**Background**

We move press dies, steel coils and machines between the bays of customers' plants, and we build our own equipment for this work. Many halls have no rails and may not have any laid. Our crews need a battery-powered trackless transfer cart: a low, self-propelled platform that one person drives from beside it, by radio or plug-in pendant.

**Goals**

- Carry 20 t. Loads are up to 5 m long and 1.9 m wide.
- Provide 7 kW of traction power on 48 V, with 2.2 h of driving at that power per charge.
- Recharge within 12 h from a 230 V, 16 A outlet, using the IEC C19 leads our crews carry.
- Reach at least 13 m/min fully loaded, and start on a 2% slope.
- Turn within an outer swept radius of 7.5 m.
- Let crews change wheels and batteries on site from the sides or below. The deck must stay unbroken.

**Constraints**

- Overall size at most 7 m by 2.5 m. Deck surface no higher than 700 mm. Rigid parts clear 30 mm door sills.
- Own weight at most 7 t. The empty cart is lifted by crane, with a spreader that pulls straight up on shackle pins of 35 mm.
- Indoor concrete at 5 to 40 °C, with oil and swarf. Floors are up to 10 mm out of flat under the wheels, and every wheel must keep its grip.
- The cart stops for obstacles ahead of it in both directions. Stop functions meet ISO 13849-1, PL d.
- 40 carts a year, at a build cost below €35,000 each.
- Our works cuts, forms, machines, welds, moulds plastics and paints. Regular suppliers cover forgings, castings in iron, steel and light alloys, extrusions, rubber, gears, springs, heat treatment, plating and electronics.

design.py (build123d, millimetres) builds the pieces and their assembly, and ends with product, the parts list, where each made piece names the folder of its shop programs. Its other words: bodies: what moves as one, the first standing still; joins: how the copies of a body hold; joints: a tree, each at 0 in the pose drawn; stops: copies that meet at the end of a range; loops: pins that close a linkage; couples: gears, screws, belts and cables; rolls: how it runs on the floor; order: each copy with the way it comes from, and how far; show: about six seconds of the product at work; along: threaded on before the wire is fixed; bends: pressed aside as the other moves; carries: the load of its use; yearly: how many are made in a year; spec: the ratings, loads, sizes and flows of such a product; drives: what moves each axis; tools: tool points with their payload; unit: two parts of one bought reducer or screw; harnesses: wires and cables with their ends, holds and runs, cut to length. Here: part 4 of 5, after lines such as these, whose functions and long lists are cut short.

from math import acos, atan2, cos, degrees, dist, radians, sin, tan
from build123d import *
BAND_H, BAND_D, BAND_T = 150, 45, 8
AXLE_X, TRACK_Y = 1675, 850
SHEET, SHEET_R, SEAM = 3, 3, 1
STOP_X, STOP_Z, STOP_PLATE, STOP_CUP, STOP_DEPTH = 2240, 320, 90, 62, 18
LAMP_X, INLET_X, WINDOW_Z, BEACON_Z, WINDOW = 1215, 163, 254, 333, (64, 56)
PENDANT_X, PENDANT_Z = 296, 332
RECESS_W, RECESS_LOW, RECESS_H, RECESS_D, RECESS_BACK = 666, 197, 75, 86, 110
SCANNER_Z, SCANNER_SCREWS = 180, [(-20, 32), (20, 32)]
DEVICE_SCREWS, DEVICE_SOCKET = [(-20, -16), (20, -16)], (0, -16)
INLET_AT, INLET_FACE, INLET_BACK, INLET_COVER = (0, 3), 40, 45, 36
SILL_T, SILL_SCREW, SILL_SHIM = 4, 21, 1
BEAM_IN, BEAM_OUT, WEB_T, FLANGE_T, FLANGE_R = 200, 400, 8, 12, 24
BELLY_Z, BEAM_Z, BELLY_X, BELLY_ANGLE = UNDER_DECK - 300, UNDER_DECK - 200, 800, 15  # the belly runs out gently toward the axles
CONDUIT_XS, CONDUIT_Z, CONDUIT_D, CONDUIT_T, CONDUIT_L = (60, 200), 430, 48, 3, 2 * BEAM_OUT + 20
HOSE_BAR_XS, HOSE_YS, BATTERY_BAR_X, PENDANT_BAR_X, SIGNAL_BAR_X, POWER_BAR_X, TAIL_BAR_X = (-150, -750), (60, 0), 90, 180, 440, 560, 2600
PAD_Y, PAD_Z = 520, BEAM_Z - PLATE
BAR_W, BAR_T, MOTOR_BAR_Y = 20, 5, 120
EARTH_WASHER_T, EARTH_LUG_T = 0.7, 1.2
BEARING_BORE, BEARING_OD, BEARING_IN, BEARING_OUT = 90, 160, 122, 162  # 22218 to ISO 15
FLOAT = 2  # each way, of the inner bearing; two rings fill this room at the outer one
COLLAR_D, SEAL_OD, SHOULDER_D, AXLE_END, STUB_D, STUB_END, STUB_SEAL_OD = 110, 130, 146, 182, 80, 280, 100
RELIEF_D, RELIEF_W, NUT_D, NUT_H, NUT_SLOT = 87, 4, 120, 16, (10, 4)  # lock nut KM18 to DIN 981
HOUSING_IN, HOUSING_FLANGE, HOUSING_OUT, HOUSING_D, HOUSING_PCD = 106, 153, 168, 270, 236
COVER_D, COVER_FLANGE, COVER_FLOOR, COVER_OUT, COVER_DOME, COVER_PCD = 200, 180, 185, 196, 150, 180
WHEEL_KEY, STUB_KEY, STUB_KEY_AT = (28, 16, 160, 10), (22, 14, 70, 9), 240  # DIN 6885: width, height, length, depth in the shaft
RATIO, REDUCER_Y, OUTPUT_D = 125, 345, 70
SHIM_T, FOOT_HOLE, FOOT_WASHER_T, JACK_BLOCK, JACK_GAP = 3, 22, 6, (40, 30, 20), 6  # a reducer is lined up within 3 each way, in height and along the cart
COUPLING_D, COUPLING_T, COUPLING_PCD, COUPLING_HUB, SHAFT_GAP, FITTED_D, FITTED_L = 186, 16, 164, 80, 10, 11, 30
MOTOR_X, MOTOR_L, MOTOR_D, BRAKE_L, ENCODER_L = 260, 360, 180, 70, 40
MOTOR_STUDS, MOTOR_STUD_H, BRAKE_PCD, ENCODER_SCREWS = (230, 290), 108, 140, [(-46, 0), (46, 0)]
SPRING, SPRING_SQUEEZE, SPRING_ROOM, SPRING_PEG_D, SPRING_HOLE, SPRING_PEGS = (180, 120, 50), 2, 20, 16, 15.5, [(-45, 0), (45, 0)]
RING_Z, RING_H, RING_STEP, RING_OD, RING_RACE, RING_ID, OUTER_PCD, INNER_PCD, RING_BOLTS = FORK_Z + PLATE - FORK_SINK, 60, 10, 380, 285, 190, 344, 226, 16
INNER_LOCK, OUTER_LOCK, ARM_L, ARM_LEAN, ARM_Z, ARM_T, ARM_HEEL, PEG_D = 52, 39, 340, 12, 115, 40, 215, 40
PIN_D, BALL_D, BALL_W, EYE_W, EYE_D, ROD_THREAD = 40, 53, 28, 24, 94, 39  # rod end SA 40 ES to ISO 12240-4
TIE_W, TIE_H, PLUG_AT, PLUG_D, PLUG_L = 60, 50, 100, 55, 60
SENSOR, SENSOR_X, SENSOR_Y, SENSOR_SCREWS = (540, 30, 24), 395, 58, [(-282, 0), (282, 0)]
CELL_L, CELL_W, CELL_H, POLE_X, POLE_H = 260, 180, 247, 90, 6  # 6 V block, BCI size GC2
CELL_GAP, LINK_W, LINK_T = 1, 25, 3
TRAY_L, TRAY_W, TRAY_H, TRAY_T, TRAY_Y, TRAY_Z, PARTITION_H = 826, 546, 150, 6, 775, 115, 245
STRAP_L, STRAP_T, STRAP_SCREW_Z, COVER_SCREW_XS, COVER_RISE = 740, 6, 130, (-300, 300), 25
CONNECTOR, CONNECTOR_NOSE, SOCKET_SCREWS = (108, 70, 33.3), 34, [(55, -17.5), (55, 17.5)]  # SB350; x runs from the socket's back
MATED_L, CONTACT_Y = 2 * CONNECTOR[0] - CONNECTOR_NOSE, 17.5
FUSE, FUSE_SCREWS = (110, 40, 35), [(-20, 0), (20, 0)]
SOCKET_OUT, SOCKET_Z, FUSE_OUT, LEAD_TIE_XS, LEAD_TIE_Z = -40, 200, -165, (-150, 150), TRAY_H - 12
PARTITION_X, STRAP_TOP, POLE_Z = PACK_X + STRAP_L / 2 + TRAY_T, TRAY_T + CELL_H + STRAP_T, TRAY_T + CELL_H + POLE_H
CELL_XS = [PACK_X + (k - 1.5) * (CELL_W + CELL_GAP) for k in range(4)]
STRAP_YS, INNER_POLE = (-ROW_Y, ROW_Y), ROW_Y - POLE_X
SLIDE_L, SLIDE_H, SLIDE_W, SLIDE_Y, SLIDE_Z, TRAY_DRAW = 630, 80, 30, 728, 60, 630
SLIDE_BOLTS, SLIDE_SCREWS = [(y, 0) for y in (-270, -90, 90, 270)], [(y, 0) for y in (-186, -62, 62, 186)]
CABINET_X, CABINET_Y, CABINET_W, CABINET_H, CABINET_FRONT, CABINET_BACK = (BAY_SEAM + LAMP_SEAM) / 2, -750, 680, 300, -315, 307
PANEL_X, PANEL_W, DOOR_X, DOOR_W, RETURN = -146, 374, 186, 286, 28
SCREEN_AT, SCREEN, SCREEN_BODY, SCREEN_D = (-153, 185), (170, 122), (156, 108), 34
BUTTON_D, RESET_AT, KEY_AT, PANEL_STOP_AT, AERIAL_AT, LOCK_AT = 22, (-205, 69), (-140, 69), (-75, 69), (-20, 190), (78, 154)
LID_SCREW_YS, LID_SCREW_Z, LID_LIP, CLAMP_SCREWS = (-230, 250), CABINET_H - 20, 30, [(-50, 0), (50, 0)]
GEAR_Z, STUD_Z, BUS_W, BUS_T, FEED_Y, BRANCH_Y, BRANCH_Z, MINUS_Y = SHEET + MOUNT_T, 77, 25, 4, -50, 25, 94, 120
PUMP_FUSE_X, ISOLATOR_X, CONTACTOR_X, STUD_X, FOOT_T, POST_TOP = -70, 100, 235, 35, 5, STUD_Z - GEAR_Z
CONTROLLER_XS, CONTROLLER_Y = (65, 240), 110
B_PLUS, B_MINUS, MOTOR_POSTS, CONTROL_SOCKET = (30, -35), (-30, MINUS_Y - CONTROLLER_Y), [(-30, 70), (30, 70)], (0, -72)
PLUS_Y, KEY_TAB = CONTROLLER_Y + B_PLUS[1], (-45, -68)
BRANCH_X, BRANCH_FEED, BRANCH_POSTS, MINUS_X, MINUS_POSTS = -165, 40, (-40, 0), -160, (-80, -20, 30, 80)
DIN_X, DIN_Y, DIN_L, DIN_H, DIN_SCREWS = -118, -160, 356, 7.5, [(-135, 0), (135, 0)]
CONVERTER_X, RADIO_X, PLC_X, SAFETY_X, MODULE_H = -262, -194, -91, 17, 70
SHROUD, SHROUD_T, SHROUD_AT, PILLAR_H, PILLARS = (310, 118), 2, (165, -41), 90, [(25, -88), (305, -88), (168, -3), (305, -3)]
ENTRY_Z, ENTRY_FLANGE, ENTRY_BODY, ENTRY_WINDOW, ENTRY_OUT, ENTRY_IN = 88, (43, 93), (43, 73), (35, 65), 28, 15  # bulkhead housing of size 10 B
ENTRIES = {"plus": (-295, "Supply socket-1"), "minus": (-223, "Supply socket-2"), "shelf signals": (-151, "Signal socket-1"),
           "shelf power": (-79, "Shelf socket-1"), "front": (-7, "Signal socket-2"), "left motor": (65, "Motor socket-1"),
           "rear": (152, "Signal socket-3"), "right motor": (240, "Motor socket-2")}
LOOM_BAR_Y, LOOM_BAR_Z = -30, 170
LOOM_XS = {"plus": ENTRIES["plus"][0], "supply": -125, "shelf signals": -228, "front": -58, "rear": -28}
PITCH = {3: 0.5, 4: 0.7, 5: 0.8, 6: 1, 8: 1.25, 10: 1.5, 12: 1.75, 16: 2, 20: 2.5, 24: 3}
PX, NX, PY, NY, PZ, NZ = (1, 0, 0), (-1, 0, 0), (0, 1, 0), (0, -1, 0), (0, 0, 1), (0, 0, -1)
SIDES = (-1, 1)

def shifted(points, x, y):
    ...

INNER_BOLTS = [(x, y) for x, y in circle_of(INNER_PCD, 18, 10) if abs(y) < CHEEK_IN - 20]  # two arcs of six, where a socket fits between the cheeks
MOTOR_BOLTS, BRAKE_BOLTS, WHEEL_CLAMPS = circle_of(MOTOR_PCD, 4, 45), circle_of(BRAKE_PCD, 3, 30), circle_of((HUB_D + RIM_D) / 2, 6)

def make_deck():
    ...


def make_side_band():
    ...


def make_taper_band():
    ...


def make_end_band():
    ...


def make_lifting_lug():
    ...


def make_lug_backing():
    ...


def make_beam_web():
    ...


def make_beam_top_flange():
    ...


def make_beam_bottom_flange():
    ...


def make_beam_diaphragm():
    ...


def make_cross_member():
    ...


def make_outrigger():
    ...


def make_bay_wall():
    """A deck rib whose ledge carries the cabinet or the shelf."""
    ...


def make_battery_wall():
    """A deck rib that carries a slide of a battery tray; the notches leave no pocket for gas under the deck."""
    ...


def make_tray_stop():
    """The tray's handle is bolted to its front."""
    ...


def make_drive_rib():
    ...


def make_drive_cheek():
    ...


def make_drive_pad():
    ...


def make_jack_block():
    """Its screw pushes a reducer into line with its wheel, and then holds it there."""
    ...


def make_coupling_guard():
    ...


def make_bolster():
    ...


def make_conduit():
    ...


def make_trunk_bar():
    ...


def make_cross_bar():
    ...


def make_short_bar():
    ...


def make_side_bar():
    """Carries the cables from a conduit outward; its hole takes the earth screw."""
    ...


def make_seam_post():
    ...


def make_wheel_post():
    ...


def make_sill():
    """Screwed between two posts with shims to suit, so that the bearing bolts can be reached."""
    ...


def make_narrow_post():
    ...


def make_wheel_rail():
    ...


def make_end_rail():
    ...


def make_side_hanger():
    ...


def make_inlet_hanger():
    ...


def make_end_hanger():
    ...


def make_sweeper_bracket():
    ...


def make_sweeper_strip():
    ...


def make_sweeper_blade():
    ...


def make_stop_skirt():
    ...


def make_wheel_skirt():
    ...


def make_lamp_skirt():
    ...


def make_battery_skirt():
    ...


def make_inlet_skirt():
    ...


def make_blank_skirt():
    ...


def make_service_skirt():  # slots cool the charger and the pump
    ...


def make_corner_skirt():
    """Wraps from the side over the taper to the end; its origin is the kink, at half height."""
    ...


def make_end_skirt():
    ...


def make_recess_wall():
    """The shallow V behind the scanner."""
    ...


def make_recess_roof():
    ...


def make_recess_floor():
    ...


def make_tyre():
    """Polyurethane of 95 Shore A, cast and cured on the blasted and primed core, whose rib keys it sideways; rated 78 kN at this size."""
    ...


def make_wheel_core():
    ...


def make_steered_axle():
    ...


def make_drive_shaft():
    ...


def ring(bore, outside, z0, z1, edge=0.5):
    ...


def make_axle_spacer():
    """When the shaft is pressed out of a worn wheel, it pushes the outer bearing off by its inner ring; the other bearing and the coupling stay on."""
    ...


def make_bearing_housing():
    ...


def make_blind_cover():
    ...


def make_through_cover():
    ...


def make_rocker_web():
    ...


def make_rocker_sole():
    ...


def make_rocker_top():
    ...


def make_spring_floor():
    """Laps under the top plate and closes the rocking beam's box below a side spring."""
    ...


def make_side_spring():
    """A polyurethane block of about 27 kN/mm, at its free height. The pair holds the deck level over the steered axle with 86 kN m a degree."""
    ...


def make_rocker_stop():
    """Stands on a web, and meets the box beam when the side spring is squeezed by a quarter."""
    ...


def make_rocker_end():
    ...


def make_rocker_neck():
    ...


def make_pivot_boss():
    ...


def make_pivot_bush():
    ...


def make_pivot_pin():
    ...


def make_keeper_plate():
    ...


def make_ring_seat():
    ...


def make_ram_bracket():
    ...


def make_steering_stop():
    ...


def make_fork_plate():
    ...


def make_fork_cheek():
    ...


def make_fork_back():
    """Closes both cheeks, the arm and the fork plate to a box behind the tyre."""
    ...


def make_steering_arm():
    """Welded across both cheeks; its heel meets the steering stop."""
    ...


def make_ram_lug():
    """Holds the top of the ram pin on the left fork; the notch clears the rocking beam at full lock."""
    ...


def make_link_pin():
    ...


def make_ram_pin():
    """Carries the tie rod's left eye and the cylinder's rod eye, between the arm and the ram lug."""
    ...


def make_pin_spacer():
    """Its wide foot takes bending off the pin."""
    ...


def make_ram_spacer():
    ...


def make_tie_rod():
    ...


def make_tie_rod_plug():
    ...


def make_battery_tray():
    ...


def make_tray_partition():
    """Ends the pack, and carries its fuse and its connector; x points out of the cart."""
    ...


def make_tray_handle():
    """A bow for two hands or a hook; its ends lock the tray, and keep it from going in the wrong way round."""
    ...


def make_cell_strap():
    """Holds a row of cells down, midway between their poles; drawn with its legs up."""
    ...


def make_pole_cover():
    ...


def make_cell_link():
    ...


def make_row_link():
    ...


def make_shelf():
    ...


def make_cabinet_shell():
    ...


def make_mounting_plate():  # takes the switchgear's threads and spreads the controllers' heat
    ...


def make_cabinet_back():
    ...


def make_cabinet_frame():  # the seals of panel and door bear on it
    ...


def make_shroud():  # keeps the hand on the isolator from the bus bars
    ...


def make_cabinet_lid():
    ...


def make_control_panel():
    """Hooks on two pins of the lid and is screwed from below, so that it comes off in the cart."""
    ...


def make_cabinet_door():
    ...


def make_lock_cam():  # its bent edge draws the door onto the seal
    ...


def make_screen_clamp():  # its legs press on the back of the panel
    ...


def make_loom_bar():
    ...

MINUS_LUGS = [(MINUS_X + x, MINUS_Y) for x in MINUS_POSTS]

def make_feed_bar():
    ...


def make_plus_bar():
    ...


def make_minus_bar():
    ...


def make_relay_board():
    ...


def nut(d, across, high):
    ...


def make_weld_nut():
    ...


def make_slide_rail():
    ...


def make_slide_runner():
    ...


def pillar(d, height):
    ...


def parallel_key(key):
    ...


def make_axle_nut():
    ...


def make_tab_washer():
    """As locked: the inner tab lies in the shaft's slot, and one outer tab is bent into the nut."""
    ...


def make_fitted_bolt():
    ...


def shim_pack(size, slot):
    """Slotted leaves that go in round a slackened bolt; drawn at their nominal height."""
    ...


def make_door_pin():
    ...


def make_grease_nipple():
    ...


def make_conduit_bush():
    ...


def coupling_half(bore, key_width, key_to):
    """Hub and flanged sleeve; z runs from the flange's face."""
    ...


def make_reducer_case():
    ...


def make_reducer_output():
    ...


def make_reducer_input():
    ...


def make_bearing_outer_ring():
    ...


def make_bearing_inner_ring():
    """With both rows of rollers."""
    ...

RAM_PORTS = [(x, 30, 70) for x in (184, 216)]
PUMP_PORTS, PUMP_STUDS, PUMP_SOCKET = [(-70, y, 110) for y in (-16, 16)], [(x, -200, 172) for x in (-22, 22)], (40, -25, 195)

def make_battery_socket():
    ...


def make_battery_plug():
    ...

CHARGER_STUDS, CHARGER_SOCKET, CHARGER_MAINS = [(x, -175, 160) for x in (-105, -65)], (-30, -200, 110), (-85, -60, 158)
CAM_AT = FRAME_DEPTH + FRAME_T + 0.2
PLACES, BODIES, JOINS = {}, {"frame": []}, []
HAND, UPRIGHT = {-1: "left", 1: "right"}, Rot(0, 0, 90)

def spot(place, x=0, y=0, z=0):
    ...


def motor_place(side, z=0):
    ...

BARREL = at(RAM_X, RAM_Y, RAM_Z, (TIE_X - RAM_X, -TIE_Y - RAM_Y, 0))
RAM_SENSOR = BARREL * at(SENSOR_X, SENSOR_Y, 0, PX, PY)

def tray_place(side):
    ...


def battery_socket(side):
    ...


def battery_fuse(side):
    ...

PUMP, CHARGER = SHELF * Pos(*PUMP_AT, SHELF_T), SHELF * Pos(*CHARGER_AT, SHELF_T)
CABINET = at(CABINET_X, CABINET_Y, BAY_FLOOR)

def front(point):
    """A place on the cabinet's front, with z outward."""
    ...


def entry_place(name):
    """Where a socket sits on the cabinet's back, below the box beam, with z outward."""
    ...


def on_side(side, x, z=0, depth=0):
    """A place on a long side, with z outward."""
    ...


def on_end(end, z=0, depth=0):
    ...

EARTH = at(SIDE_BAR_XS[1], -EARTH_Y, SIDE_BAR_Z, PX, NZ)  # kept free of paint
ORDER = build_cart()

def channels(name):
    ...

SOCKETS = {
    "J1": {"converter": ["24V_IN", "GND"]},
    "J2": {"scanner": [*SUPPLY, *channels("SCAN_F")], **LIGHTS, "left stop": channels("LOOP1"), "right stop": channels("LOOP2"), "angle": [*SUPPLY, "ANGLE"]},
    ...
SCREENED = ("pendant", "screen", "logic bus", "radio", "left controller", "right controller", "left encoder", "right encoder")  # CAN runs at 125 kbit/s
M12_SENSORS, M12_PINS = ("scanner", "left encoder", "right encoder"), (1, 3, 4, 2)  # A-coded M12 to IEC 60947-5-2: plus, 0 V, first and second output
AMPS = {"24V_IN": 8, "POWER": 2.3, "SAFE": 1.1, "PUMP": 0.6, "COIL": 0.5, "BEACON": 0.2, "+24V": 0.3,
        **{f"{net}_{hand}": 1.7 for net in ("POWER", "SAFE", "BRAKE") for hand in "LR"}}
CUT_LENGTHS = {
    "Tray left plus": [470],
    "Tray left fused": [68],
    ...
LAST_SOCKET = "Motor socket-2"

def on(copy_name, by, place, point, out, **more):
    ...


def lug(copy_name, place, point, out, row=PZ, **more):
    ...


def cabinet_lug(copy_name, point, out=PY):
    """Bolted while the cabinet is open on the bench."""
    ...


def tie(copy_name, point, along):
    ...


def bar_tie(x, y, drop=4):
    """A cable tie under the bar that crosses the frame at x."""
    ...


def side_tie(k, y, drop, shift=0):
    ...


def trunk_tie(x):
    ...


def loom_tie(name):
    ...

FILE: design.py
def entry(name, by="lead", **more):
    """The back of a socket's insert, inside the cabinet."""
    return on(ENTRIES[name][1], by, entry_place(name), (0, 0, -ENTRY_IN), NZ, row=list(PZ), **more)


def hood(name, pins, amps, mm2):
    """The plug on that socket."""
    return on(ENTRIES[name][1], f"heavy-duty {pins}", entry_place(name), (0, 0, ENTRY_OUT), PZ, row=list(PZ), amps=amps, mm2=mm2, keyed="coding pins",
              fitted_in_place=True)


def harness(name, after, ends, holds, ways, cover=None, **conductors):
    """Each way lists ends, holds and guiding points; the cut lengths are put in between."""
    lengths, runs = iter(CUT_LENGTHS.get(name, ())), []
    for way in ways:
        via = [item for stop in way[:-1] for item in ([stop, next(lengths, 0)] if isinstance(stop, str) else [list(stop)])] + [way[-1]]
        runs.append({"via": via, "cover": cover} if cover else via)
    return {"name": name, "after": after, "ends": ends, "holds": holds, "runs": runs, **conductors}


def conductors(sockets, size="0.5 mm2", leg=(0, 2)):
    """Screened twisted pairs for the devices with data lines, and single wires for the others, between board (0), cabinet wall (1) and device (2)."""
    colours = {"+24V": "red", "GND": "blue", "CANH": "yellow", "CANL": "green", "SAFE": "orange", "BRAKE_L": "brown", "BRAKE_R": "brown"}
    wires, cables, at_wall = [], [], 0
    for ref in sockets:
        at_board = 0
        for device, nets in SOCKETS[ref].items():
            amps = AMPS | {"GND": max(AMPS.get(net, 0.1) for net in nets)}
            (start, first), (end, last) = ([(ref, at_board), ("entry", at_wall), (device, 0)][k] for k in leg)
            pins = M12_PINS if end in M12_SENSORS else range(last + 1, last + 1 + len(nets))
            cores = [[net, str(first + k), str(pin), colours.get(net, "white"), amps.get(net, 0.1)] for k, (net, pin) in enumerate(zip(nets, pins), 1)]
            at_board, at_wall = at_board + len(nets), at_wall + len(nets)
            if device in SCREENED:
                cables.append({"kind": f"{len(nets)}x0.25 screened twisted-pair cable", "from": start, "to": end, "cores": cores})
            else:
                wires += [[net, f"{start}.{a}", f"{end}.{b}", f"{size} {colour}", load] for net, a, b, colour, load in cores]
    return wires, cables


def from_board(name, sockets, ends, holds, ways, **how):
    """A harness inside the cabinet, from sockets of the relay board."""
    wires, cables = conductors(sockets, **how)
    return harness(name, "Shroud-1", {ref: {"board": "Relay board-1", "ref": ref} for ref in sockets} | ends, holds, ways, "braid", wires=wires, cables=cables)


def through_wall(name, sockets, ends, holds, ways, more=()):
    """A loom in two: from the relay board to its socket in the cabinet's back, and from the plug there to the devices."""
    inside = [[ref, spot(CABINET, LOOM_XS[name] + 30, -100, 185), "loom"] for ref in sockets] + [["loom", spot(CABINET, ENTRIES[name][0], 170, 165), "entry"]]
    yield from_board(f"Cabinet {name}", sockets, {"entry": entry(name, pitch=1.8)}, {"loom": loom_tie(name)}, inside, leg=(0, 1))
    wires, cables = conductors(sockets, leg=(1, 2))
    yield harness(name.capitalize(), "@inlet skirt with socket", {"entry": hood(name, 42, 10, 2.5), **ends}, holds, ways, "braid", wires=[*more, *wires], cables=cables)


def pole(side, x):
    """The inboard pole of the row link at x in a battery tray."""
    point = spot(tray_place(side), x, -side * INNER_POLE, POLE_Z + LINK_T)
    bolt = min(enumerate(PLACES["Bolt M8x16"], 1), key=lambda item: (item[1].position - Vector(point)).length)[0]
    return lug(f"Bolt M8x16-{bolt}", Pos(), point, (0, -side, 0))


def tray_harnesses(n, side):
    """Plus goes through the tray's fuse to its connector, minus along the inner wall."""
    def inboard(x, y, z):
        return spot(tray_place(side), x, -side * y, z)

    hand, wall, lane = HAND[side], TRAY_W / 2, PARTITION_X + FUSE[2] / 2
    fuse = [on(f"Main fuse-{n}", "screw", battery_fuse(side), (end * FUSE[0] / 2, 0, FUSE[2] / 2), (end, 0, 0)) for end in SIDES]
    contacts = [on(f"Battery socket-{n}", "lead", battery_socket(side), (0, end * side * CONTACT_Y, FUSE[2] / 2), NX) for end in SIDES]
    ties = {f"t{k}": tie(f"Battery tray-{n}", inboard(x, wall + 8, LEAD_TIE_Z + 6), PX) for k, x in enumerate(LEAD_TIE_XS)}
    leads = [("plus", "red", pole(side, CELL_XS[-1]), fuse[0], {}, [inboard(CELL_XS[-1], wall, POLE_Z + 10), inboard(lane - 55, wall + 55, 240)]),
             ("fused", "red", fuse[1], contacts[1], {}, []),
             ("minus", "black", pole(side, CELL_XS[0]), contacts[0], ties,
              [inboard(CELL_XS[0], wall, POLE_Z + 8), inboard(CELL_XS[0] + 40, wall + 35, 190), *ties, inboard(lane - 50, wall + 40, 170), inboard(lane, wall - 30, 178)])]
    for name, colour, start, end, holds, way in leads:
        yield harness(f"Tray {hand} {name}", f"Battery socket-{n}", {"start": start, "end": end}, holds, [["start", *way, "end"]], "sleeve",
                      wires=[[f"{hand} {name}", "start.1", "end.1", f"70 mm2 silicone {colour}", 170]])


def power_harnesses():
    def conduit(n):
        return [(CONDUIT_XS[n], y, CONDUIT_Z) for y in (BEAM_OUT, 0, -BEAM_OUT)]

    branch = [cabinet_lug("Fuse block-1", (BRANCH_X + x, BRANCH_Y, BRANCH_Z)) for x in BRANCH_POSTS]
    minus = [cabinet_lug(f"Lug bolt M8x16-{k}", (*point, STUD_Z + BUS_T)) for k, point in enumerate(MINUS_LUGS, 1)]
    plugs = {}
    for n, side in enumerate(SIDES, 1):
        hand, socket = HAND[side], battery_socket(side)
        yield from tray_harnesses(n, side)
        plugs[hand] = on(f"Battery socket-{n}", "SB175", socket, (MATED_L, 0, CONNECTOR[2] / 2), PX, drawn=f"Battery plug-{n}", row=list(NZ), amps=350, mm2=70,
                         fitted_in_place=True, keyed="either tray fits")

    def from_plug(side):
        return [(-140, side * 965, 315), (-40, side * 930, 330), (15, side * 780, 400)]

    yield harness("Cabinet plus", LAST_SOCKET, {"isolator": cabinet_lug("Isolator-1", (ISOLATOR_X - STUD_X, FEED_Y, STUD_Z), NX), "entry": entry("plus", "screw")},
                  {"t": tie("Loom bar-1", spot(CABINET, LOOM_XS["plus"], LOOM_BAR_Y, LOOM_BAR_Z - 9), PY)},
                  [["isolator", spot(CABINET, -200, -85, 110), "t", "entry"]], "sleeve", wires=[["B+", "isolator.1", "entry.1", "70 mm2 silicone red", 170]])
    yield harness("Cabinet minus", LAST_SOCKET, {"bar": minus[0], "entry": entry("minus", "screw")}, {}, [["bar", "entry"]], "sleeve",
                  wires=[["B-", "bar.1", "entry.1", "70 mm2 silicone black", 170]])
    yield harness("Battery", "Battery plug-2", {**plugs, "plus": hood("plus", 1, 300, 70), "minus": hood("minus", 1, 300, 70)},
                  {"right tie": side_tie(0, 580, 15), "left tie": side_tie(0, -620, 15)} | {f"y{y}": bar_tie(BATTERY_BAR_X, y, 9) for y in (170, 40, -170)},
                  [["right", *from_plug(1), "right tie", *conduit(0), "left tie"], ["left", *from_plug(-1), "left tie"],
                   ["left tie", (80, -430, 260), "y-170", (250, -90, 225), "plus"],
                   ["right tie", (80, 430, 260), "y170", "y40", (250, -35, 225), (440, -140, 217), "minus"]], "sleeve",
                  wires=[["B+", "left.1", "plus.1", "70 mm2 silicone red", 170], ["B_MID", "right.1", "left.2", "70 mm2 silicone orange", 170],
                         ["B-", "right.2", "minus.1", "70 mm2 silicone black", 170]])
    for n, side in enumerate(SIDES, 1):
        hand, y, z = HAND[side], side * MOTOR_BAR_Y, PAD_Z - BAR_T - 10
        sizes = {1: "25 mm2 silicone red", 2: "25 mm2 silicone black"}
        posts = {f"post{k}": cabinet_lug(f"Motor controller-{n}", (*p, STUD_Z)) for k, p in enumerate(shifted(MOTOR_POSTS, CONTROLLER_XS[n - 1], CONTROLLER_Y), 1)}
        yield harness(f"Cabinet motor {hand}", LAST_SOCKET, {**posts, "entry": entry(f"{hand} motor", "screw", pitch=20) | {"row": list(PX)}}, {},
                      [[name, "entry"] for name in posts], wires=[[f"M{n}{k}", f"post{k}.1", f"entry.{k}", size, 85] for k, size in sizes.items()])
        studs = {f"stud{k}": lug(f"Motor stator-{n}", motor_place(side), (0, MOTOR_STUD_H, s), (-side, 0, 0), PY) for k, s in enumerate(MOTOR_STUDS, 1)}
        holds = {f"t{k}": tie(f"Short bar-{n}", (AXLE_X + x, y, z), PX) for k, x in enumerate((-370, -265, 265, 370))}
        yield harness(f"Motor {hand}", "@cabinet", {**studs, "entry": hood(f"{hand} motor", 2, 100, 35)}, holds, [["entry", *holds], ["t3", "stud1"], ["t3", "stud2"]],
                      wires=[[f"M{n}{k}", f"entry.{k}", f"stud{k}.1", size, 85] for k, size in sizes.items()])
    pump_fuse = cabinet_lug("Pump fuse-1", (PUMP_FUSE_X - STUD_X, PLUS_Y, BRANCH_Z))
    leads = {"pump-": (minus[3], lug("Power unit-1", PUMP, PUMP_STUDS[1], NY), "black", 57), "pump+": (pump_fuse, lug("Power unit-1", PUMP, PUMP_STUDS[0], NY), "red", 57),
             "charge-": (minus[1], lug("Charger-1", CHARGER, CHARGER_STUDS[1], NY), "black", 50),
             "charge+": (branch[0], lug("Charger-1", CHARGER, CHARGER_STUDS[0], NY), "red", 50)}
    wires = [[name.upper(), f"entry.{pin}", f"{name}.1", f"16 mm2 silicone {lead[2]}", lead[3]] for pin, (name, lead) in enumerate(leads.items(), 1)]
    yield harness("Cabinet shelf power", LAST_SOCKET, {name: lead[0] for name, lead in leads.items()} | {"entry": entry("shelf power", "screw", pitch=13)}, {},
                  [[name, "entry"] for name in leads], wires=wires)
    yield harness("Shelf power", "@shelf with pump and charger", {name: lead[1] for name, lead in leads.items()} | {"entry": hood("shelf power", 4, 70, 22)},
                  {f"t{k}": bar_tie(POWER_BAR_X, y, 11) for k, y in enumerate((-150, 0, 150))},
                  [["entry", "t0", "t1", "t2"]] + [["t2", (lead[1]["at"][0], BEAM_OUT, BELLY_Z - 25), name] for name, lead in leads.items()], "sleeve", wires=wires)
    tabs = {f"{HAND[side]} key": on(f"Motor controller-{n}", "spade 6.3", CABINET * Pos(x, CONTROLLER_Y), (*KEY_TAB, GEAR_Z + 56), PZ)
            for n, (side, x) in enumerate(zip(SIDES, CONTROLLER_XS), 1)}
    yield harness("Control supply", "Shroud-1",
                  {"fuse": branch[1], "bar": minus[2], "key": on("Key block-1", "ferrule", front(KEY_AT) * Pos(0, 9), CONTACTS, NZ, pitch=8),
                   "converter": module("Converter-1", "pluggable 5.08 2", CONVERTER_X, 22), **tabs}, {"t": loom_tie("supply")},
                  [["fuse", spot(CABINET, -150, 75, 140), "t"], ["bar", spot(CABINET, -135, 170, 125), spot(CABINET, -130, 100, 175), "t"], ["t", "converter"],
                   ["t", spot(CABINET, -130, -150, 250), spot(CABINET, -140, -225, 130), "key"], ["t", spot(CABINET, -70, 45, 175), "left key"],
                   ["left key", spot(CABINET, 110, 75, 150), "right key"]], "braid",
                  wires=[["+48V", "fuse.1", "key.1", "1.5 mm2 red", 6], ["KEY", "key.2", "converter.1", "1.5 mm2 orange", 6],
                         ["KEY", "key.2", "left key.1", "1.5 mm2 orange", 0.4], ["KEY", "left key.1", "right key.1", "1.5 mm2 orange", 0.2],
                         ["B-", "bar.1", "converter.2", "1.5 mm2 black", 6]])
    ties = {f"y{y}": side_tie(1, y, 5, -6) for y in (600, -540, -700, -860)}
    yield harness("Mains", "@shelf with pump and charger",
                  {"charger": on("Charger-1", "lead", CHARGER, CHARGER_MAINS, PZ),
                   "inlet": on("Inlet base-1", "screw", on_side(-1, INLET_X, WINDOW_Z, BAND_D), (*INLET_AT, -INLET_BACK), NZ),
                   "earth": on("Earth screw-1", "ring M6", EARTH, (0, 0, EARTH_WASHER_T), NY, row=list(NZ))}, ties,
                  [["charger", (620, 740, CONDUIT_Z), (350, 740, CONDUIT_Z), "y600", *conduit(1), "y-540", "y-700", "y-860", "inlet"], ["inlet", "earth"]],
                  cables=[{"kind": "3x2.5 cable", "from": "inlet", "to": "charger",
                           "cores": [["L", "1", "1", "brown", 14], ["N", "2", "2", "blue", 14], ["PE", "3", "3", "green-yellow", 0]]}],
                  wires=[["PE", "inlet.3", "earth.1", "2.5 mm2 green-yellow"]])


CONTACTS = (0, 0, -SHEET - 44)


def module(copy_name, by, x, y):
    return on(copy_name, by, CABINET, (x, DIN_Y + y, GEAR_Z + DIN_H + MODULE_H), PZ, row=list(PX))


def device(copy_name, place):
    return on(copy_name, "M12 2", place, (*DEVICE_SOCKET, -12), NZ)


def end_harness(end):
    """Along the trunk bar to everything at one end of the cart."""
    n, name = (1, "front") if end < 0 else (2, "rear")
    trunk = (460, 0, -400, -750, -1080, -1450, -1900, -2100, -2450, -2700) if end < 0 else (960, 1140, 1380, 1980, 2100, 2450, 2700)
    lamp_branch, x_out = -1080 if end < 0 else 1140, CABINET_X + ENTRIES[name][0]
    holds = {f"x{x}": trunk_tie(x) for x in trunk}
    ends = {"scanner": on(f"Scanner base-{n}", "M12 4", on_end(end, SCANNER_Z, RECESS_D), (0, 6.2, -14), NZ), "beacon": device(f"Beacon base-{n}", on_end(end, BEACON_Z, BAND_D))}
    sockets = ["J2"] if end < 0 else ["J3", "J8"]
    ways = [["entry", (x_out - 60 * (end > 0), -170, 250), *(f"x{x}" for x in trunk), "beacon"], [f"x{trunk[-1]}", "scanner"]]
    for k, side in enumerate(SIDES, 2 * n - 1):
        hand = HAND[side]
        ends[f"{hand} lamp"] = device(f"Lamp base-{k}", on_side(side, end * LAMP_X, WINDOW_Z, BAND_D))
        ends[f"{hand} stop"] = on(f"Contact block-{k}", "ferrule", on_side(side, end * STOP_X, STOP_Z, STOP_DEPTH), CONTACTS, NZ, pitch=8)
        for kind, x, branch in (("lamp", LAMP_X, lamp_branch), ("stop", STOP_X, end * 2100)):
            ties = {f"{hand} {kind} {y}": bar_tie(end * x, side * y) for y in (160, 480, 850)}
            holds |= ties
            ways.append([f"x{branch}", *ties, f"{hand} {kind}"])
        if end > 0:
            holds[f"{hand} tail"] = bar_tie(TAIL_BAR_X, side * 160, 6)
            ends[f"{hand} brake"] = on(f"Brake body-{k - 2}", "M12 4", motor_place(side, MOTOR_L + BRAKE_L), (0, 62, 12), PZ, keyed="T-coded")
            ends[f"{hand} encoder"] = on(f"Encoder body-{k - 2}", "M12 4", motor_place(side, MOTOR_L + BRAKE_L + ENCODER_L), (0, 0, 12), PZ, keyed="A-coded")
            ways += [["x2450", f"{hand} tail", f"{hand} brake"], [f"{hand} tail", f"{hand} encoder"]]
    if end < 0:
        ends["angle"] = on("Steering sensor-1", "M12 3", RAM_SENSOR, (20 - SENSOR[0] / 2, 0, SENSOR[2] + 12), PZ)
        ways.append(["right lamp 160", (-1170, 270, 330), "angle"])
    across = [[net, f"left stop.{pin}", f"right stop.{pin}", "0.5 mm2 white", 0.1] for pin, net in enumerate(channels(f"LINK{n}"), 3)]
    return through_wall(name, sockets, ends, holds, ways, across)


def signal_harnesses():
    for end in SIDES:
        yield from end_harness(end)
    yield from through_wall("shelf signals", ["J4"],
                            {"valve": on("Power unit-1", "M12 4", PUMP, PUMP_SOCKET, NY), "interlock": on("Charger-1", "M8 2", CHARGER, CHARGER_SOCKET, NY),
                             "pendant": on("Pendant socket-1", "solder", on_side(-1, PENDANT_X, PENDANT_Z), (0, 0, -20), NZ, pitch=1.8)},
                            {"t0": bar_tie(SIGNAL_BAR_X, -150, 5), "t1": bar_tie(SIGNAL_BAR_X, 150, 5), "t2": bar_tie(PENDANT_BAR_X, -170), "t3": side_tie(1, -780, 3, 8)},
                            [["entry", "t0", "t1", (SIGNAL_BAR_X, 430, 275), (520, 580, 335), "valve"], ["t1", (600, 350, 220), "interlock"],
                             ["t0", (310, -70, 275), "t2", (220, -450, 270), "t3", "pendant"]])
    # The panel's leads hang in a loop, so that it can be set down in front of the cabinet.
    yield from_board("Panel", ["J5"],
                     {"screen": on("Screen case-1", "pluggable 3.81 4", front(SCREEN_AT), (45, -36, -SCREEN_D), NZ, row=list(PX)),
                      "reset": on("Contact block-5", "ferrule", front(RESET_AT), CONTACTS, NZ, pitch=8),
                      "mode": on("Key block-1", "ferrule", front(KEY_AT) * Pos(0, -9), CONTACTS, NZ, pitch=8),
                      "stop": on("Contact block-6", "ferrule", front(PANEL_STOP_AT), CONTACTS, NZ, pitch=8)}, {},
                     [["J5", spot(CABINET, 60, -225, 245), spot(CABINET, -70, -170, 235), "screen"],
                      ["J5", spot(CABINET, 40, -245, 230), spot(CABINET, -60, -228, 130), "stop"],
                      ["J5", spot(CABINET, 30, -250, 242), spot(CABINET, -105, -235, 215), spot(CABINET, -118, -228, 115), "mode"],
                      ["J5", spot(CABINET, 20, -255, 255), spot(CABINET, -190, -235, 240), spot(CABINET, -205, -228, 120), "reset"]])
    yield from_board("Logic", ["J6"],
                     {"logic": module("Logic controller-1", "pluggable 3.81 16", PLC_X + 20, 0), "logic bus": module("Logic controller-1", "pluggable 5.08 4", PLC_X - 42, 0)}, {},
                     [["J6", spot(CABINET, 60, -190, 175), "logic"], ["J6", spot(CABINET, 30, -190, 205), "logic bus"]])
    yield from_board("Radio", ["J9"], {"radio": module("Radio receiver-1", "pluggable 3.81 8", RADIO_X, 15)}, {},
                     [["J9", spot(CABINET, -30, -150, 215), "radio"]])
    yield from_board("Safety", ["J10"],
                     {"safety inputs": module("Safety relay-1", "pluggable 3.81 14", SAFETY_X, -18),
                      "safety controls": module("Safety relay-1", "pluggable 3.81 7", SAFETY_X - 21, 18)}, {},
                     [["J10", spot(CABINET, 130, -195, 150), "safety inputs"], ["J10", spot(CABINET, 120, -165, 175), "safety controls"]])
    yield from_board("Safety outputs", ["J11"], {"safety outputs": module("Safety relay-1", "pluggable 5.08 6", SAFETY_X + 20, 18)}, {},
                     [["J11", spot(CABINET, 140, -160, 150), "safety outputs"]])
    yield from_board("Board supply", ["J1"], {"converter": module("Converter-1", "Mini-Fit 2x1", CONVERTER_X, -20)}, {},
                     [["J1", spot(CABINET, -80, -205, 175), "converter"]], size="1 mm2")
    yield from_board("Drives", ["J7"],
                     {"contactor": on("Contactor-1", "spade 4.8", CABINET, (CONTACTOR_X, FEED_Y, GEAR_Z + 90), PZ, pitch=9, row=list(PX))}
                     | {f"{HAND[side]} controller": on(f"Motor controller-{n}", "Mini-Fit 2x2", CABINET * Pos(x, CONTROLLER_Y), (*CONTROL_SOCKET, GEAR_Z + 62), PZ,
                                                       row=list(PX), keyed="by length") for n, (side, x) in enumerate(zip(SIDES, CONTROLLER_XS), 1)}, {},
                     [["J7", spot(CABINET, 255, -100, 150), "contactor"], ["J7", spot(CABINET, 250, -100, 190), spot(CABINET, 160, -20, 205), "left controller"],
                      ["J7", spot(CABINET, 280, -100, 140), spot(CABINET, 285, -20, 150), "right controller"]])
    yield harness("Aerial", "Shroud-1",
                  {"aerial": on("Aerial-1", "SMA", front(AERIAL_AT), (0, 0, -12), NZ), "radio": module("Radio receiver-1", "SMA", RADIO_X - 20, -15)}, {},
                  [["aerial", spot(CABINET, -50, -120, 255), spot(CABINET, -190, -130, 255), "radio"]], cables=[{"kind": "coax", "d": 2.8, "from": "aerial", "to": "radio"}])


def hoses():
    for bar, (name, pump_port, ram_port, y) in enumerate(zip("AB", PUMP_PORTS, RAM_PORTS, HOSE_YS), len(PLACES["Short bar"]) - 1):
        holds = {f"t{k}": tie(f"Short bar-{bar}", (x, y, BELLY_Z - 2 * BAR_T - 8), PX) for k, x in enumerate((-90, -450, -810))}
        yield harness(f"Hose {name}", "@shelf with pump and charger",
                      {"pump": on("Power unit-1", "fitting", PUMP, pump_port, NX), "ram": on("Cylinder barrel-1", "fitting", BARREL, ram_port, PY)},
                      holds, [["pump", (230 - y, 400, 240), *holds, (-1100, y + 90, 290), "ram"]],
                      cables=[{"kind": "hydraulic hose", "d": 13.4, "from": "pump", "to": "ram"}])  # EN 853 1SN DN6, 22 MPa


HARNESSES = [*power_harnesses(), *signal_harnesses(), *hoses()]


# ---------------------------------------------------------------- pieces

def made(material, finish, *names):
    return {name: {"folder": name.lower().replace(" ", "_"), "material": material, "finish": finish} for name in names}


def bought(name, finish, grams, threads=(), material=None):
    return {"bought": name, "finish": finish, "grams": grams, "threads": list(threads), **({"material": material} if material else {})}


def thread(d, start, way, length, male=False, pitch=None):
    return {"male": male, "d": d, "pitch": pitch or PITCH[d], "from": list(start), "to": [s + w * length for s, w in zip(start, way)]}


def tapped(d, points, z, way, length):
    return [thread(d, (x, y, z), way, length) for x, y in points]


def posts(points, top=POST_TOP):
    return tapped(8, points, top, NZ, 16)


S235, S355 = "mild steel S235", "structural steel S355"
YELLOW, GREY, BLACK, MACHINE_BLUE = "#f7cd0a paint", "#3d4650 paint", "#1c1e21 paint", "#35607f paint"
BEARING = "spherical roller bearing 22218, 90 x 160 x 40"
REDUCER = "three-stage helical-bevel reducer 125:1, 2700 N m, 5400 N m peak, foot mount"
MOTOR = "DC traction motor 48 V 3.5 kW 1500 rpm, flange 250"
BRAKE = "spring-applied brake 40 N m, 24 V 40 W, with latching hand release and a positive-opening switch on its lever"
ENCODER = "hollow-shaft encoder 1024 lines, 24 V"
SLEWING_RING = "sealed four-point slewing ring bearing 380 x 190 x 60, outer ring counterbored, inner ring tapped to order"
ROD_END = "rod end SA 40 ES, M39 x 3"
SLIDE = f"full-extension telescopic slide {SLIDE_L} long, {TRAY_DRAW} travel, 450 kg a pair, with end stops"
POWER_UNIT = "hydraulic power unit 48 V 2.2 kW, 8.5 l/min, 16 MPa, port relief 11 MPa, 5 l, with start relay and 24 V proportional 4/3 valve, 0 to 10 V"
CYLINDER = "hydraulic cylinder 80 / 45 x 500, 16 MPa, with spherical eyes, piston magnet and double pilot check valve"
TOUCH_SCREEN, LOCK = "touch screen 24 V 5 W, CAN", "quarter-turn cabinet lock with detent"
LAMP, BEACON = "LED turn lamp 24 V 2 W", "LED beacon with sounder 24 V 5 W"
INLET = "charging inlet IEC 60320 C20, 250 V 16 A, with cap, terminal cover and cable gland"
SCANNER = "safety laser scanner 24 V 6 W, PL d, protective field to 3 m, two safety outputs, with adapter to four-pin M12"
FRONT_SEAL = "self-adhesive hollow EPDM sponge profile 16 x 36"
ENTRY = "heavy-duty bulkhead connector 10 B, IP65, with coding pins and "
BUTTON_THREAD = [thread(BUTTON_D, (0, 0, 0), NZ, 15, male=True, pitch=1)]
BLOCK_THREAD = [thread(BUTTON_D, (0, 0, 0), NZ, 14, pitch=1)]
DEVICE_THREADS = tapped(4, DEVICE_SCREWS, 0, PZ, 10)

PIECES = {
    **made(S235, YELLOW, "Deck", "Side band", "Taper band", "End band", "Beam web", "Beam top flange", "Beam bottom flange", "Beam diaphragm",
           "Cross member", "Outrigger", "Conduit", "Trunk bar"),
    **made(S235, GREY, "Bay wall", "Drive rib", "Cross bar", "Short bar", "Side bar", "Seam post", "Wheel post", "Narrow post", "Wheel rail",
           "End rail", "Sill", "Battery wall", "Tray stop"),
    **made(S355, YELLOW, "Lug backing", "Drive pad", "Jack block", "Bolster"),
    **made(S355, GREY, "Lifting lug"),
    **made(S235, GREY, "Stop skirt", "Wheel skirt", "Lamp skirt", "Battery skirt", "Inlet skirt", "Blank skirt", "Service skirt", "Corner skirt",
           "End skirt", "Recess wall", "Recess roof", "Recess floor", "Cabinet shell", "Mounting plate", "Cabinet back", "Cabinet lid",
           "Control panel", "Cabinet door", "Cabinet frame", "Loom bar", "Shelf"),
    **made(S235, BLACK, "Side hanger", "Inlet hanger", "End hanger", "Coupling guard", "Sweeper bracket", "Sweeper strip", "Battery tray", "Cell strap",
           "Tray partition", "Tray handle"),
    **made(S355, BLACK, "Drive cheek", "Rocker web", "Rocker sole", "Rocker top", "Rocker end", "Rocker neck", "Pivot boss", "Ring seat",
           "Ram bracket", "Steering stop", "Fork plate", "Fork cheek", "Steering arm", "Tie rod", "Tie rod plug", "Ram lug", "Fork back",
           "Rocker stop", "Spring floor"),
    **made(S235, "zinc steel", "Keeper plate", "Lock cam", "Screen clamp"),
    **made("cast steel", BLACK, "Wheel core"),
    **made("rubber", "#8a6420 rubber", "Tyre", "Side spring"),
    **made("PP", "black plastic", "Pole cover"),
    **made("PC V0", "clear", "Shroud"),
    **made("rubber NR", "black rubber", "Sweeper blade"),
    **made("alloy steel 42CrMo4", "blackened steel", "Drive shaft", "Steered axle", "Pivot pin", "Link pin", "Ram pin"),
    **made("steel C45", "blackened steel", "Axle spacer", "Pin spacer", "Ram spacer"),
    **made("steel C45", GREY, "Blind cover", "Through cover"),
    **made("ductile iron", GREY, "Bearing housing"),
    **made("phosphor bronze", "bronze", "Pivot bush"),
    **made("copper", "tin", "Cell link", "Row link"),
    **made("copper", "copper", "Feed bar", "Plus bar", "Minus bar"),
    **made("FR4", "green plastic", "Relay board"),
    "Bolt M20x45": {"bought": "ISO4017 M20x45", "finish": "blackened steel"},
    "Bolt M16x50": {"bought": "ISO4017 M16x50"},
    "Bolt M16x40": {"bought": "ISO4017 M16x40"},
    "Jack screw": {"bought": "ISO4017 M12x40"},
    "Bolt M12x30": {"bought": "ISO4017 M12x30"},
    "Bolt M8x25": {"bought": "ISO4017 M8x25"},
    "Bolt M8x20": {"bought": "ISO4017 M8x20"},
    "Bolt M8x16": {"bought": "ISO4017 M8x16"},
    "Lug bolt M8x16": {"bought": "ISO4017 M8x16"},
    "Earth screw": {"bought": "ISO4017 M6x10"},
    "Screw M16x70": {"bought": "ISO4762 M16x70"},
    "Screw M8x80": {"bought": "ISO4762 M8x80"},
    "Screw M6x40": {"bought": "ISO4762 M6x40"},
    "Screw M5x10": {"bought": "ISO4762 M5x10"},
    "Screw M3x8": {"bought": "ISO4762 M3x8"},
    "Screw M8x16": {"bought": "ISO7380 M8x16", "finish": "zinc steel"},
    "Screw M8x12": {"bought": "ISO7380 M8x12", "finish": "zinc steel"},
    "Screw M6x12": {"bought": "ISO7380 M6x12"},
    "Screw M5x8": {"bought": "ISO7380 M5x8"},
    "Screw M5x6": {"bought": "ISO7380 M5x6"},
    "Screw M3x6": {"bought": "ISO7380 M3x6", "finish": "zinc steel"},
    "Screw M4x10": {"bought": "ISO7380 M4x10"},
    "Nut M6": {"bought": "ISO4032 M6"},
    "Nut M10": {"bought": "ISO4032 M10"},
    "Clinch nut": {"bought": "CLINCH M5"},
    "Standoff": {"bought": "STANDOFF M3x14"},
    "Door washer": {"bought": "ISO7089 M6"},
    "Wheel key": bought("parallel key DIN 6885 A 28 x 16 x 160", "steel", 540),
    "Coupling key": bought("parallel key DIN 6885 A 22 x 14 x 70", "steel", 160),
    "Nut M24": bought("all-metal lock nut ISO 7042 M24", "zinc steel", 125, [thread(24, (0, 0, 0), PZ, 24)]),
    "Washer M24": bought("washer ISO 7093 24, 300 HV", "zinc steel", 140),
    "Slide rail": bought(SLIDE, "zinc steel", 4500, tapped(8, SLIDE_BOLTS, 0, PZ, 12)),
    "Slide runner": bought(SLIDE, "zinc steel", 2500, tapped(8, SLIDE_SCREWS, SLIDE_W, NZ, 18)),
    "Sill shim": bought("shim ring DIN 988 7 x 13 x 1", "zinc steel", 1),
    "Cover pillar": bought("insulating pillar M6 x 25, male and female", "black plastic", 5,
                           [thread(6, (0, 0, 0), NZ, 5, male=True), thread(6, (0, 0, COVER_RISE), NZ, 12)], "PA6-GF30"),
    "Shroud pillar": bought("insulating pillar M5 x 90, male and female", "black plastic", 12,
                            [thread(5, (0, 0, 0), NZ, 5, male=True), thread(5, (0, 0, PILLAR_H), NZ, 10)], "PA6-GF30"),
    "Panel seal": bought(FRONT_SEAL + ", 1180 long", "black rubber", 190, material="rubber EPDM"),
    "Door seal": bought(FRONT_SEAL + ", 980 long", "black rubber", 160, material="rubber EPDM"),
    "Door pin": bought("self-clinching pin 6 x 12", "steel", 3),
    "Locating ring": bought("shim ring DIN 988 130 x 160 x 2", "steel", 105),
    "Battery socket": bought("battery connector SB350, 350 A, fixed half", "#2864dc plastic", 330, material="PC"),
    "Battery plug": bought("battery connector SB350, 350 A, free half", "#2864dc plastic", 330, material="PC"),
    "Axle nut": bought("shaft nut KM18, M90 x 2", "steel", 560, [thread(BEARING_BORE, (0, 0, 0), PZ, NUT_H, pitch=2)]),
    "Tab washer": bought("tab washer MB18", "steel", 60),
    "Earth lock washer": bought("serrated lock washer DIN 6798 A 6.4", "zinc steel", 0.4),
    "Fitted bolt": bought("fitted bolt DIN 609 M10 x 50, 10.9", "blackened steel", 45, [thread(10, (0, 0, -FITTED_L), NZ, 50 - FITTED_L, male=True)]),
    "Foot washer": bought("thick washer DIN 7349 17 x 40 x 6", "zinc steel", 48),
    "Foot shim": bought("pack of slotted alignment shims 50 x 50, leaves of 0.05 to 2", "steel", 45),
    "Slide shim": bought("pack of slotted alignment shims 35 x 35, leaves of 0.05 to 2", "steel", 24),
    "Spring peg": bought("slotted pin ISO 8752 16 x 50", "blackened steel", 46),
    "Rod end nut": bought("thin nut ISO 8675 M39 x 3", "zinc steel", 290, [thread(ROD_THREAD, (0, 0, 0), PZ, 19.5, pitch=3)]),
    "Weld nut": bought("flanged weld nut ISO 21670 M8", "steel", 13, [thread(8, (0, 0, 0), PZ, 10)]),
    "Panel nut": bought("panel nut M16 x 1", "zinc steel", 7, [thread(16, (0, 0, 0), PZ, 5, pitch=1)]),
    "Grease nipple": bought("grease nipple DIN 3404 M16 x 1.5", "zinc steel", 24, [thread(16, (0, 0, 0), NZ, 7, male=True, pitch=1.5)]),
    "Conduit bush": bought("push-in conduit end bush 42", "black plastic", 6, material="PA6"),
    "Bearing outer ring": bought(BEARING, "steel", 1400),
    "Bearing inner ring": bought(BEARING, "steel", 2000),
    "Hub seal": bought("radial shaft seal 110 x 130 x 12", "black rubber", 70, material="rubber NBR"),
    "Shaft seal": bought("radial shaft seal 80 x 100 x 10", "black rubber", 45, material="rubber NBR"),
    "Gear coupling": bought("flanged half of a crowned gear coupling 5 kN m, keyed bore 80", "blackened steel", 7000),
    "Reducer coupling": bought("flanged half of a crowned gear coupling 5 kN m, keyed bore 70", "blackened steel", 7600),
    "Reducer case": bought(REDUCER, MACHINE_BLUE, 72000, [thread(12, (MOTOR_X, y, z), NX, 18) for y, z in MOTOR_BOLTS], "cast iron"),
    "Reducer output": bought(REDUCER, "steel", 30000),
    "Reducer input": bought(REDUCER, "steel", 2000),
    "Motor stator": bought(MOTOR, MACHINE_BLUE, 40000, tapped(8, BRAKE_BOLTS, MOTOR_L, NZ, 16)),
    "Motor rotor": bought(MOTOR, "copper", 19000),
    "Brake body": bought(BRAKE, "zinc steel", 7000, tapped(4, ENCODER_SCREWS, BRAKE_L, NZ, 10)),
    "Brake disc": bought(BRAKE, "steel", 600),
    "Encoder body": bought(ENCODER, "black plastic", 250),
    "Encoder hub": bought(ENCODER, "steel", 60),
    "Slewing outer ring": bought(SLEWING_RING, "steel", 17000),
    "Slewing inner ring": bought(SLEWING_RING, "steel", 13000, tapped(16, INNER_BOLTS, 0, PZ, RING_H - RING_STEP)),
    "Steering sensor": bought("absolute magnetic stroke sensor 500 for steel cylinders, 24 V, 0 to 10 V", "aluminium", 600),
    "Rod end": bought(ROD_END, "zinc steel", 1700, [thread(ROD_THREAD, (64, 0, 0), PX, 86, male=True, pitch=3)]),
    "Rod end ball": bought(ROD_END, "steel", 160),
    "Cylinder ball": bought(CYLINDER, "steel", 160),
    "Cylinder barrel": bought(CYLINDER, BLACK, 18000, [thread(6, (SENSOR_X + x, SENSOR_Y, 0), NY, 10) for x, _ in SENSOR_SCREWS]),
    "Cylinder rod": bought(CYLINDER, "chrome", 10000),
    "Power unit": bought(POWER_UNIT, BLACK, 24000),
    "Cell": bought("sealed lead-acid traction block 6 V 200 Ah, AGM, size GC2", "#3c8c46 plastic", 30500, posts([(-POLE_X, 0), (POLE_X, 0)], CELL_H + POLE_H)),
    "Charger": bought("on-board charger, 230 V to 48 V 50 A, with 16 A mains fuse and drive interlock contact", "aluminium", 14000),
    "Main fuse": bought("fuse 250 A 80 V in covered holder, terminals for 70 mm2", "black plastic", 250),
    "Pump fuse": bought("fuse 80 A 58 V in holder", "black plastic", 250, posts([(STUD_X, 0)])),
    "Isolator": bought("battery isolator switch 48 V 300 A", "red plastic", 600, posts([(STUD_X, 0)])),

    "Contactor": bought("main contactor 48 V 250 A, coil 24 V, with mirror contact", "black plastic", 800, posts([(-STUD_X, 0), (STUD_X, 0)])),
    "Fuse block": bought("fuse block 58 V with fuses 63 A and 10 A", "black plastic", 320, posts([(BRANCH_FEED, 0)])),
    "Minus block": bought("insulated terminal block 4 x M8", "black plastic", 400, posts([(x, 0) for x in MINUS_POSTS])),
    "Motor controller": bought("four-quadrant DC traction controller 48 V 200 A, CAN, precharge from its key input", "black plastic", 2200, posts([B_PLUS, B_MINUS])),
    "DIN rail": bought("top-hat rail EN 60715 35 x 7.5", "zinc steel", 120),
    "Converter": bought("isolated DC converter 48 V to 24 V 240 W, rail mount", "light grey plastic", 700, material="PC-ABS V0"),
    "Radio receiver": bought("radio remote receiver 24 V, CAN, with two stop contacts, rail mount", "orange plastic", 350, material="PC-ABS V0"),
    "Logic controller": bought("logic controller 24 V, CAN, counters, analogue input and output, rail mount", "dark grey plastic", 450, material="PC-ABS V0"),
    "Safety relay": bought("configurable two-channel safety relay 24 V, PL d, three 6 A outputs, rail mount", "yellow plastic", 400, material="PC-ABS V0"),
    "Supply socket": bought(ENTRY + "one 300 A contact for 70 mm2", "aluminium", 300),
    "Motor socket": bought(ENTRY + "two 100 A contacts for 25 mm2", "aluminium", 270),
    "Shelf socket": bought(ENTRY + "four 70 A contacts for 16 mm2", "aluminium", 260),
    "Signal socket": bought(ENTRY + "42 crimp contacts of 10 A", "aluminium", 220),
    "Contact block": bought("switch contact block 1 NO + 2 NC, 10 A, with mounting nut, 22 mm", "black plastic", 30, BLOCK_THREAD),
    "Key block": bought("cam switch block 1-0-2, three separate 10 A contacts, with mounting nut, 22 mm", "black plastic", 45, BLOCK_THREAD),
    "Stop box": bought("recessed mounting cup 90 x 90 for a 22 mm button", "#0a8ce6 plastic", 60, material="ABS"),
    "Stop button": bought("emergency stop mushroom head 40, latching", "red plastic", 35, BUTTON_THREAD),
    "Reset button": bought("push button head 22 mm", "#10b080 plastic", 20, BUTTON_THREAD),
    "Key switch": bought("key switch head 22 mm, three places", "chrome", 50, BUTTON_THREAD),
    "Screen case": bought(TOUCH_SCREEN, "#d8d8dc plastic", 420, tapped(4, CLAMP_SCREWS, -SCREEN_D, PZ, 10)),
    "Screen glass": bought(TOUCH_SCREEN, "#55648a plastic", 60),
    "Aerial": bought("angled stub aerial 433 MHz, bulkhead", "black plastic", 20, [thread(6, (0, 0, 0), NZ, 12, male=True)]),
    "Lock body": bought(LOCK, "chrome", 60, [thread(16, (0, 0, 0), NZ, RETURN - 2, male=True, pitch=1)]),
    "Lock spindle": bought(LOCK, "chrome", 40, tapped(5, [(0, 0)], -CAM_AT - SHEET, PZ, 12)),
    "Pendant socket": bought("panel socket GX16, 8 pins", "chrome", 20,
                             [thread(16, (0, 0, 0), NZ, 20, male=True, pitch=1), thread(16, (0, 0, 3), PZ, 7, male=True, pitch=1)]),
    "Bridging plug": bought("shorting plug GX16, 8 pins, 5-7 and 6-8 linked", "chrome", 20, [thread(16, (0, 0, 4), PZ, 6, pitch=1)]),
    "Lamp base": bought(LAMP, "white plastic", 50, DEVICE_THREADS),
    "Lamp lens": bought(LAMP, "#c07868 plastic", 15),
    "Beacon base": bought(BEACON, "#2864dc plastic", 70, DEVICE_THREADS),
    "Beacon lens": bought(BEACON, "#961414 plastic", 20),
    "Inlet base": bought(INLET, "#2864dc plastic", 80, DEVICE_THREADS),
    "Inlet cap": bought(INLET, "white plastic", 25),
    "Scanner base": bought(SCANNER, "#1490d8 plastic", 520, tapped(4, SCANNER_SCREWS, 0, PZ, 10)),
    "Scanner hood": bought(SCANNER, "black plastic", 80),
}
PIECES["Tie rod plug"]["threads"] = [thread(ROD_THREAD, (0, 0, PLUG_L), NZ, PLUG_L, pitch=3)]
PIECES["Link pin"]["threads"] = PIECES["Ram pin"]["threads"] = [thread(24, (0, 0, -ARM_T - 4), NZ, 31, male=True)]

if __name__ == "__main__":
    def placed(name, piece):
        return [place * piece for place in PLACES[name]]

    assembly = Compound(children=[
        *placed("Deck", make_deck()),  # Deck
        *placed("Side band", make_side_band()),  # Side band
        *placed("Taper band", make_taper_band()),  # Taper band
        *placed("End band", make_end_band()),  # End band
        *placed("Beam web", make_beam_web()),  # Beam web
        *placed("Beam top flange", make_beam_top_flange()),  # Beam top flange
        *placed("Beam bottom flange", make_beam_bottom_flange()),  # Beam bottom flange
        *placed("Beam diaphragm", make_beam_diaphragm()),  # Beam diaphragm
        *placed("Cross member", make_cross_member()),  # Cross member
        *placed("Outrigger", make_outrigger()),  # Outrigger
        *placed("Conduit", make_conduit()),  # Conduit
        *placed("Trunk bar", make_trunk_bar()),  # Trunk bar
        *placed("Bay wall", make_bay_wall()),  # Bay wall
        *placed("Battery wall", make_battery_wall()),  # Battery wall
        *placed("Tray stop", make_tray_stop()),  # Tray stop
        *placed("Drive rib", make_drive_rib()),  # Drive rib
        *placed("Cross bar", make_cross_bar()),  # Cross bar
        *placed("Short bar", make_short_bar()),  # Short bar
        *placed("Side bar", make_side_bar()),  # Side bar
        *placed("Seam post", make_seam_post()),  # Seam post
        *placed("Wheel post", make_wheel_post()),  # Wheel post
        *placed("Narrow post", make_narrow_post()),  # Narrow post
        *placed("Wheel rail", make_wheel_rail()),  # Wheel rail
        *placed("End rail", make_end_rail()),  # End rail
        *placed("Sill", make_sill()),  # Sill
        *placed("Lug backing", make_lug_backing()),  # Lug backing
        *placed("Drive pad", make_drive_pad()),  # Drive pad
        *placed("Jack block", make_jack_block()),  # Jack block
        *placed("Bolster", make_bolster()),  # Bolster
        *placed("Lifting lug", make_lifting_lug()),  # Lifting lug
        *placed("Stop skirt", make_stop_skirt()),  # Stop skirt
        *placed("Wheel skirt", make_wheel_skirt()),  # Wheel skirt
        *placed("Lamp skirt", make_lamp_skirt()),  # Lamp skirt
        *placed("Battery skirt", make_battery_skirt()),  # Battery skirt
        *placed("Inlet skirt", make_inlet_skirt()),  # Inlet skirt
        *placed("Blank skirt", make_blank_skirt()),  # Blank skirt
        *placed("Service skirt", make_service_skirt()),  # Service skirt
        *placed("Corner skirt", make_corner_skirt()),  # Corner skirt
        *placed("End skirt", make_end_skirt()),  # End skirt
        *placed("Recess wall", make_recess_wall()),  # Recess wall
        *placed("Recess roof", make_recess_roof()),  # Recess roof
        *placed("Recess floor", make_recess_floor()),  # Recess floor
        *placed("Cabinet shell", make_cabinet_shell()),  # Cabinet shell
        *placed("Mounting plate", make_mounting_plate()),  # Mounting plate
        *placed("Cabinet back", make_cabinet_back()),  # Cabinet back
        *placed("Cabinet frame", make_cabinet_frame()),  # Cabinet frame
        *placed("Shroud", make_shroud()),  # Shroud
        *placed("Cabinet lid", make_cabinet_lid()),  # Cabinet lid
        *placed("Control panel", make_control_panel()),  # Control panel
        *placed("Cabinet door", make_cabinet_door()),  # Cabinet door
        *placed("Loom bar", make_loom_bar()),  # Loom bar
        *placed("Shelf", make_shelf()),  # Shelf
        *placed("Side hanger", make_side_hanger()),  # Side hanger
        *placed("Inlet hanger", make_inlet_hanger()),  # Inlet hanger
        *placed("End hanger", make_end_hanger()),  # End hanger
        *placed("Coupling guard", make_coupling_guard()),  # Coupling guard
        *placed("Sweeper bracket", make_sweeper_bracket()),  # Sweeper bracket
        *placed("Sweeper strip", make_sweeper_strip()),  # Sweeper strip
        *placed("Battery tray", make_battery_tray()),  # Battery tray
        *placed("Tray partition", make_tray_partition()),  # Tray partition
        *placed("Tray handle", make_tray_handle()),  # Tray handle
        *placed("Pole cover", make_pole_cover()),  # Pole cover
        *placed("Cell strap", make_cell_strap()),  # Cell strap
        *placed("Drive cheek", make_drive_cheek()),  # Drive cheek
        *placed("Rocker web", make_rocker_web()),  # Rocker web
        *placed("Rocker sole", make_rocker_sole()),  # Rocker sole
        *placed("Rocker top", make_rocker_top()),  # Rocker top
        *placed("Spring floor", make_spring_floor()),  # Spring floor
        *placed("Side spring", make_side_spring()),  # Side spring
        *placed("Rocker stop", make_rocker_stop()),  # Rocker stop
        *placed("Rocker end", make_rocker_end()),  # Rocker end
        *placed("Rocker neck", make_rocker_neck()),  # Rocker neck
        *placed("Pivot boss", make_pivot_boss()),  # Pivot boss
        *placed("Ring seat", make_ring_seat()),  # Ring seat
        *placed("Ram bracket", make_ram_bracket()),  # Ram bracket
        *placed("Steering stop", make_steering_stop()),  # Steering stop
        *placed("Fork plate", make_fork_plate()),  # Fork plate
        *placed("Fork cheek", make_fork_cheek()),  # Fork cheek
        *placed("Fork back", make_fork_back()),  # Fork back
        *placed("Steering arm", make_steering_arm()),  # Steering arm
        *placed("Tie rod", make_tie_rod()),  # Tie rod
        *placed("Tie rod plug", make_tie_rod_plug()),  # Tie rod plug
        *placed("Ram lug", make_ram_lug()),  # Ram lug
        *placed("Keeper plate", make_keeper_plate()),  # Keeper plate
        *placed("Lock cam", make_lock_cam()),  # Lock cam
        *placed("Screen clamp", make_screen_clamp()),  # Screen clamp
        *placed("Wheel core", make_wheel_core()),  # Wheel core
        *placed("Tyre", make_tyre()),  # Tyre
        *placed("Sweeper blade", make_sweeper_blade()),  # Sweeper blade
        *placed("Drive shaft", make_drive_shaft()),  # Drive shaft
        *placed("Steered axle", make_steered_axle()),  # Steered axle
        *placed("Pivot pin", make_pivot_pin()),  # Pivot pin
        *placed("Link pin", make_link_pin()),  # Link pin
        *placed("Ram pin", make_ram_pin()),  # Ram pin
        *placed("Axle spacer", make_axle_spacer()),  # Axle spacer
        *placed("Pin spacer", make_pin_spacer()),  # Pin spacer
        *placed("Ram spacer", make_ram_spacer()),  # Ram spacer
        *placed("Blind cover", make_blind_cover()),  # Blind cover
        *placed("Through cover", make_through_cover()),  # Through cover
        *placed("Bearing housing", make_bearing_housing()),  # Bearing housing
        *placed("Pivot bush", make_pivot_bush()),  # Pivot bush
        *placed("Cell link", make_cell_link()),  # Cell link
        *placed("Row link", make_row_link()),  # Row link
        *placed("Feed bar", make_feed_bar()),  # Feed bar
        *placed("Plus bar", make_plus_bar()),  # Plus bar
        *placed("Minus bar", make_minus_bar()),  # Minus bar
        *placed("Relay board", make_relay_board()),  # Relay board
        *placed("Wheel key", parallel_key(WHEEL_KEY)),  # Wheel key
        *placed("Coupling key", parallel_key(STUB_KEY)),  # Coupling key
        *placed("Nut M24", nut(24, 36, 24)),  # Nut M24
        *placed("Washer M24", ring(25, 72, 0, 5, 0.2)),  # Washer M24
        *placed("Slide rail", make_slide_rail()),  # Slide rail
        *placed("Slide runner", make_slide_runner()),  # Slide runner
        *placed("Cover pillar", pillar(6, COVER_RISE)),  # Cover pillar
        *placed("Sill shim", ring(7, 13, 0, SILL_SHIM, 0.1)),  # Sill shim
        *placed("Door pin", make_door_pin()),  # Door pin
        *placed("Locating ring", ring(SEAL_OD, BEARING_OD - 0.2, 0, FLOAT, 0.1)),  # Locating ring
        *placed("Battery socket", make_battery_socket()),  # Battery socket
        *placed("Battery plug", make_battery_plug()),  # Battery plug
        *placed("Axle nut", make_axle_nut()),  # Axle nut
        *placed("Tab washer", make_tab_washer()),  # Tab washer
        *placed("Fitted bolt", make_fitted_bolt()),  # Fitted bolt
        *placed("Foot washer", ring(17, 40, 0, FOOT_WASHER_T, 0.2)),  # Foot washer
        *placed("Foot shim", shim_pack(50, 17)),  # Foot shim
        *placed("Slide shim", shim_pack(35, 9)),  # Slide shim
        *placed("Spring peg", ring(10, SPRING_PEG_D + 0.05, 0, 50, 1)),  # Spring peg
        *placed("Rod end nut", nut(ROD_THREAD, 60, 19.5)),  # Rod end nut
        *placed("Weld nut", make_weld_nut()),  # Weld nut
        *placed("Panel nut", nut(16, 21, 5)),  # Panel nut
        *placed("Grease nipple", make_grease_nipple()),  # Grease nipple
        *placed("Conduit bush", make_conduit_bush()),  # Conduit bush
        *placed("Bearing outer ring", make_bearing_outer_ring()),  # Bearing outer ring
        *placed("Bearing inner ring", make_bearing_inner_ring()),  # Bearing inner ring
        *placed("Hub seal", ring(COLLAR_D, SEAL_OD, HOUSING_IN, HOUSING_IN + 12)),  # Hub seal
        *placed("Shaft seal", ring(STUB_D, STUB_SEAL_OD, COVER_FLOOR, COVER_FLOOR + 10)),  # Shaft seal
        *placed("Gear coupling", coupling_half(STUB_D, STUB_KEY[0], 45.4)),  # Gear coupling
        *placed("Reducer coupling", coupling_half(OUTPUT_D - 0.05, 20, 40)),  # Reducer coupling
        *placed("Reducer case", make_reducer_case()),  # Reducer case
        *placed("Reducer output", make_reducer_output()),  # Reducer output
        *placed("Reducer input", make_reducer_input()),  # Reducer input
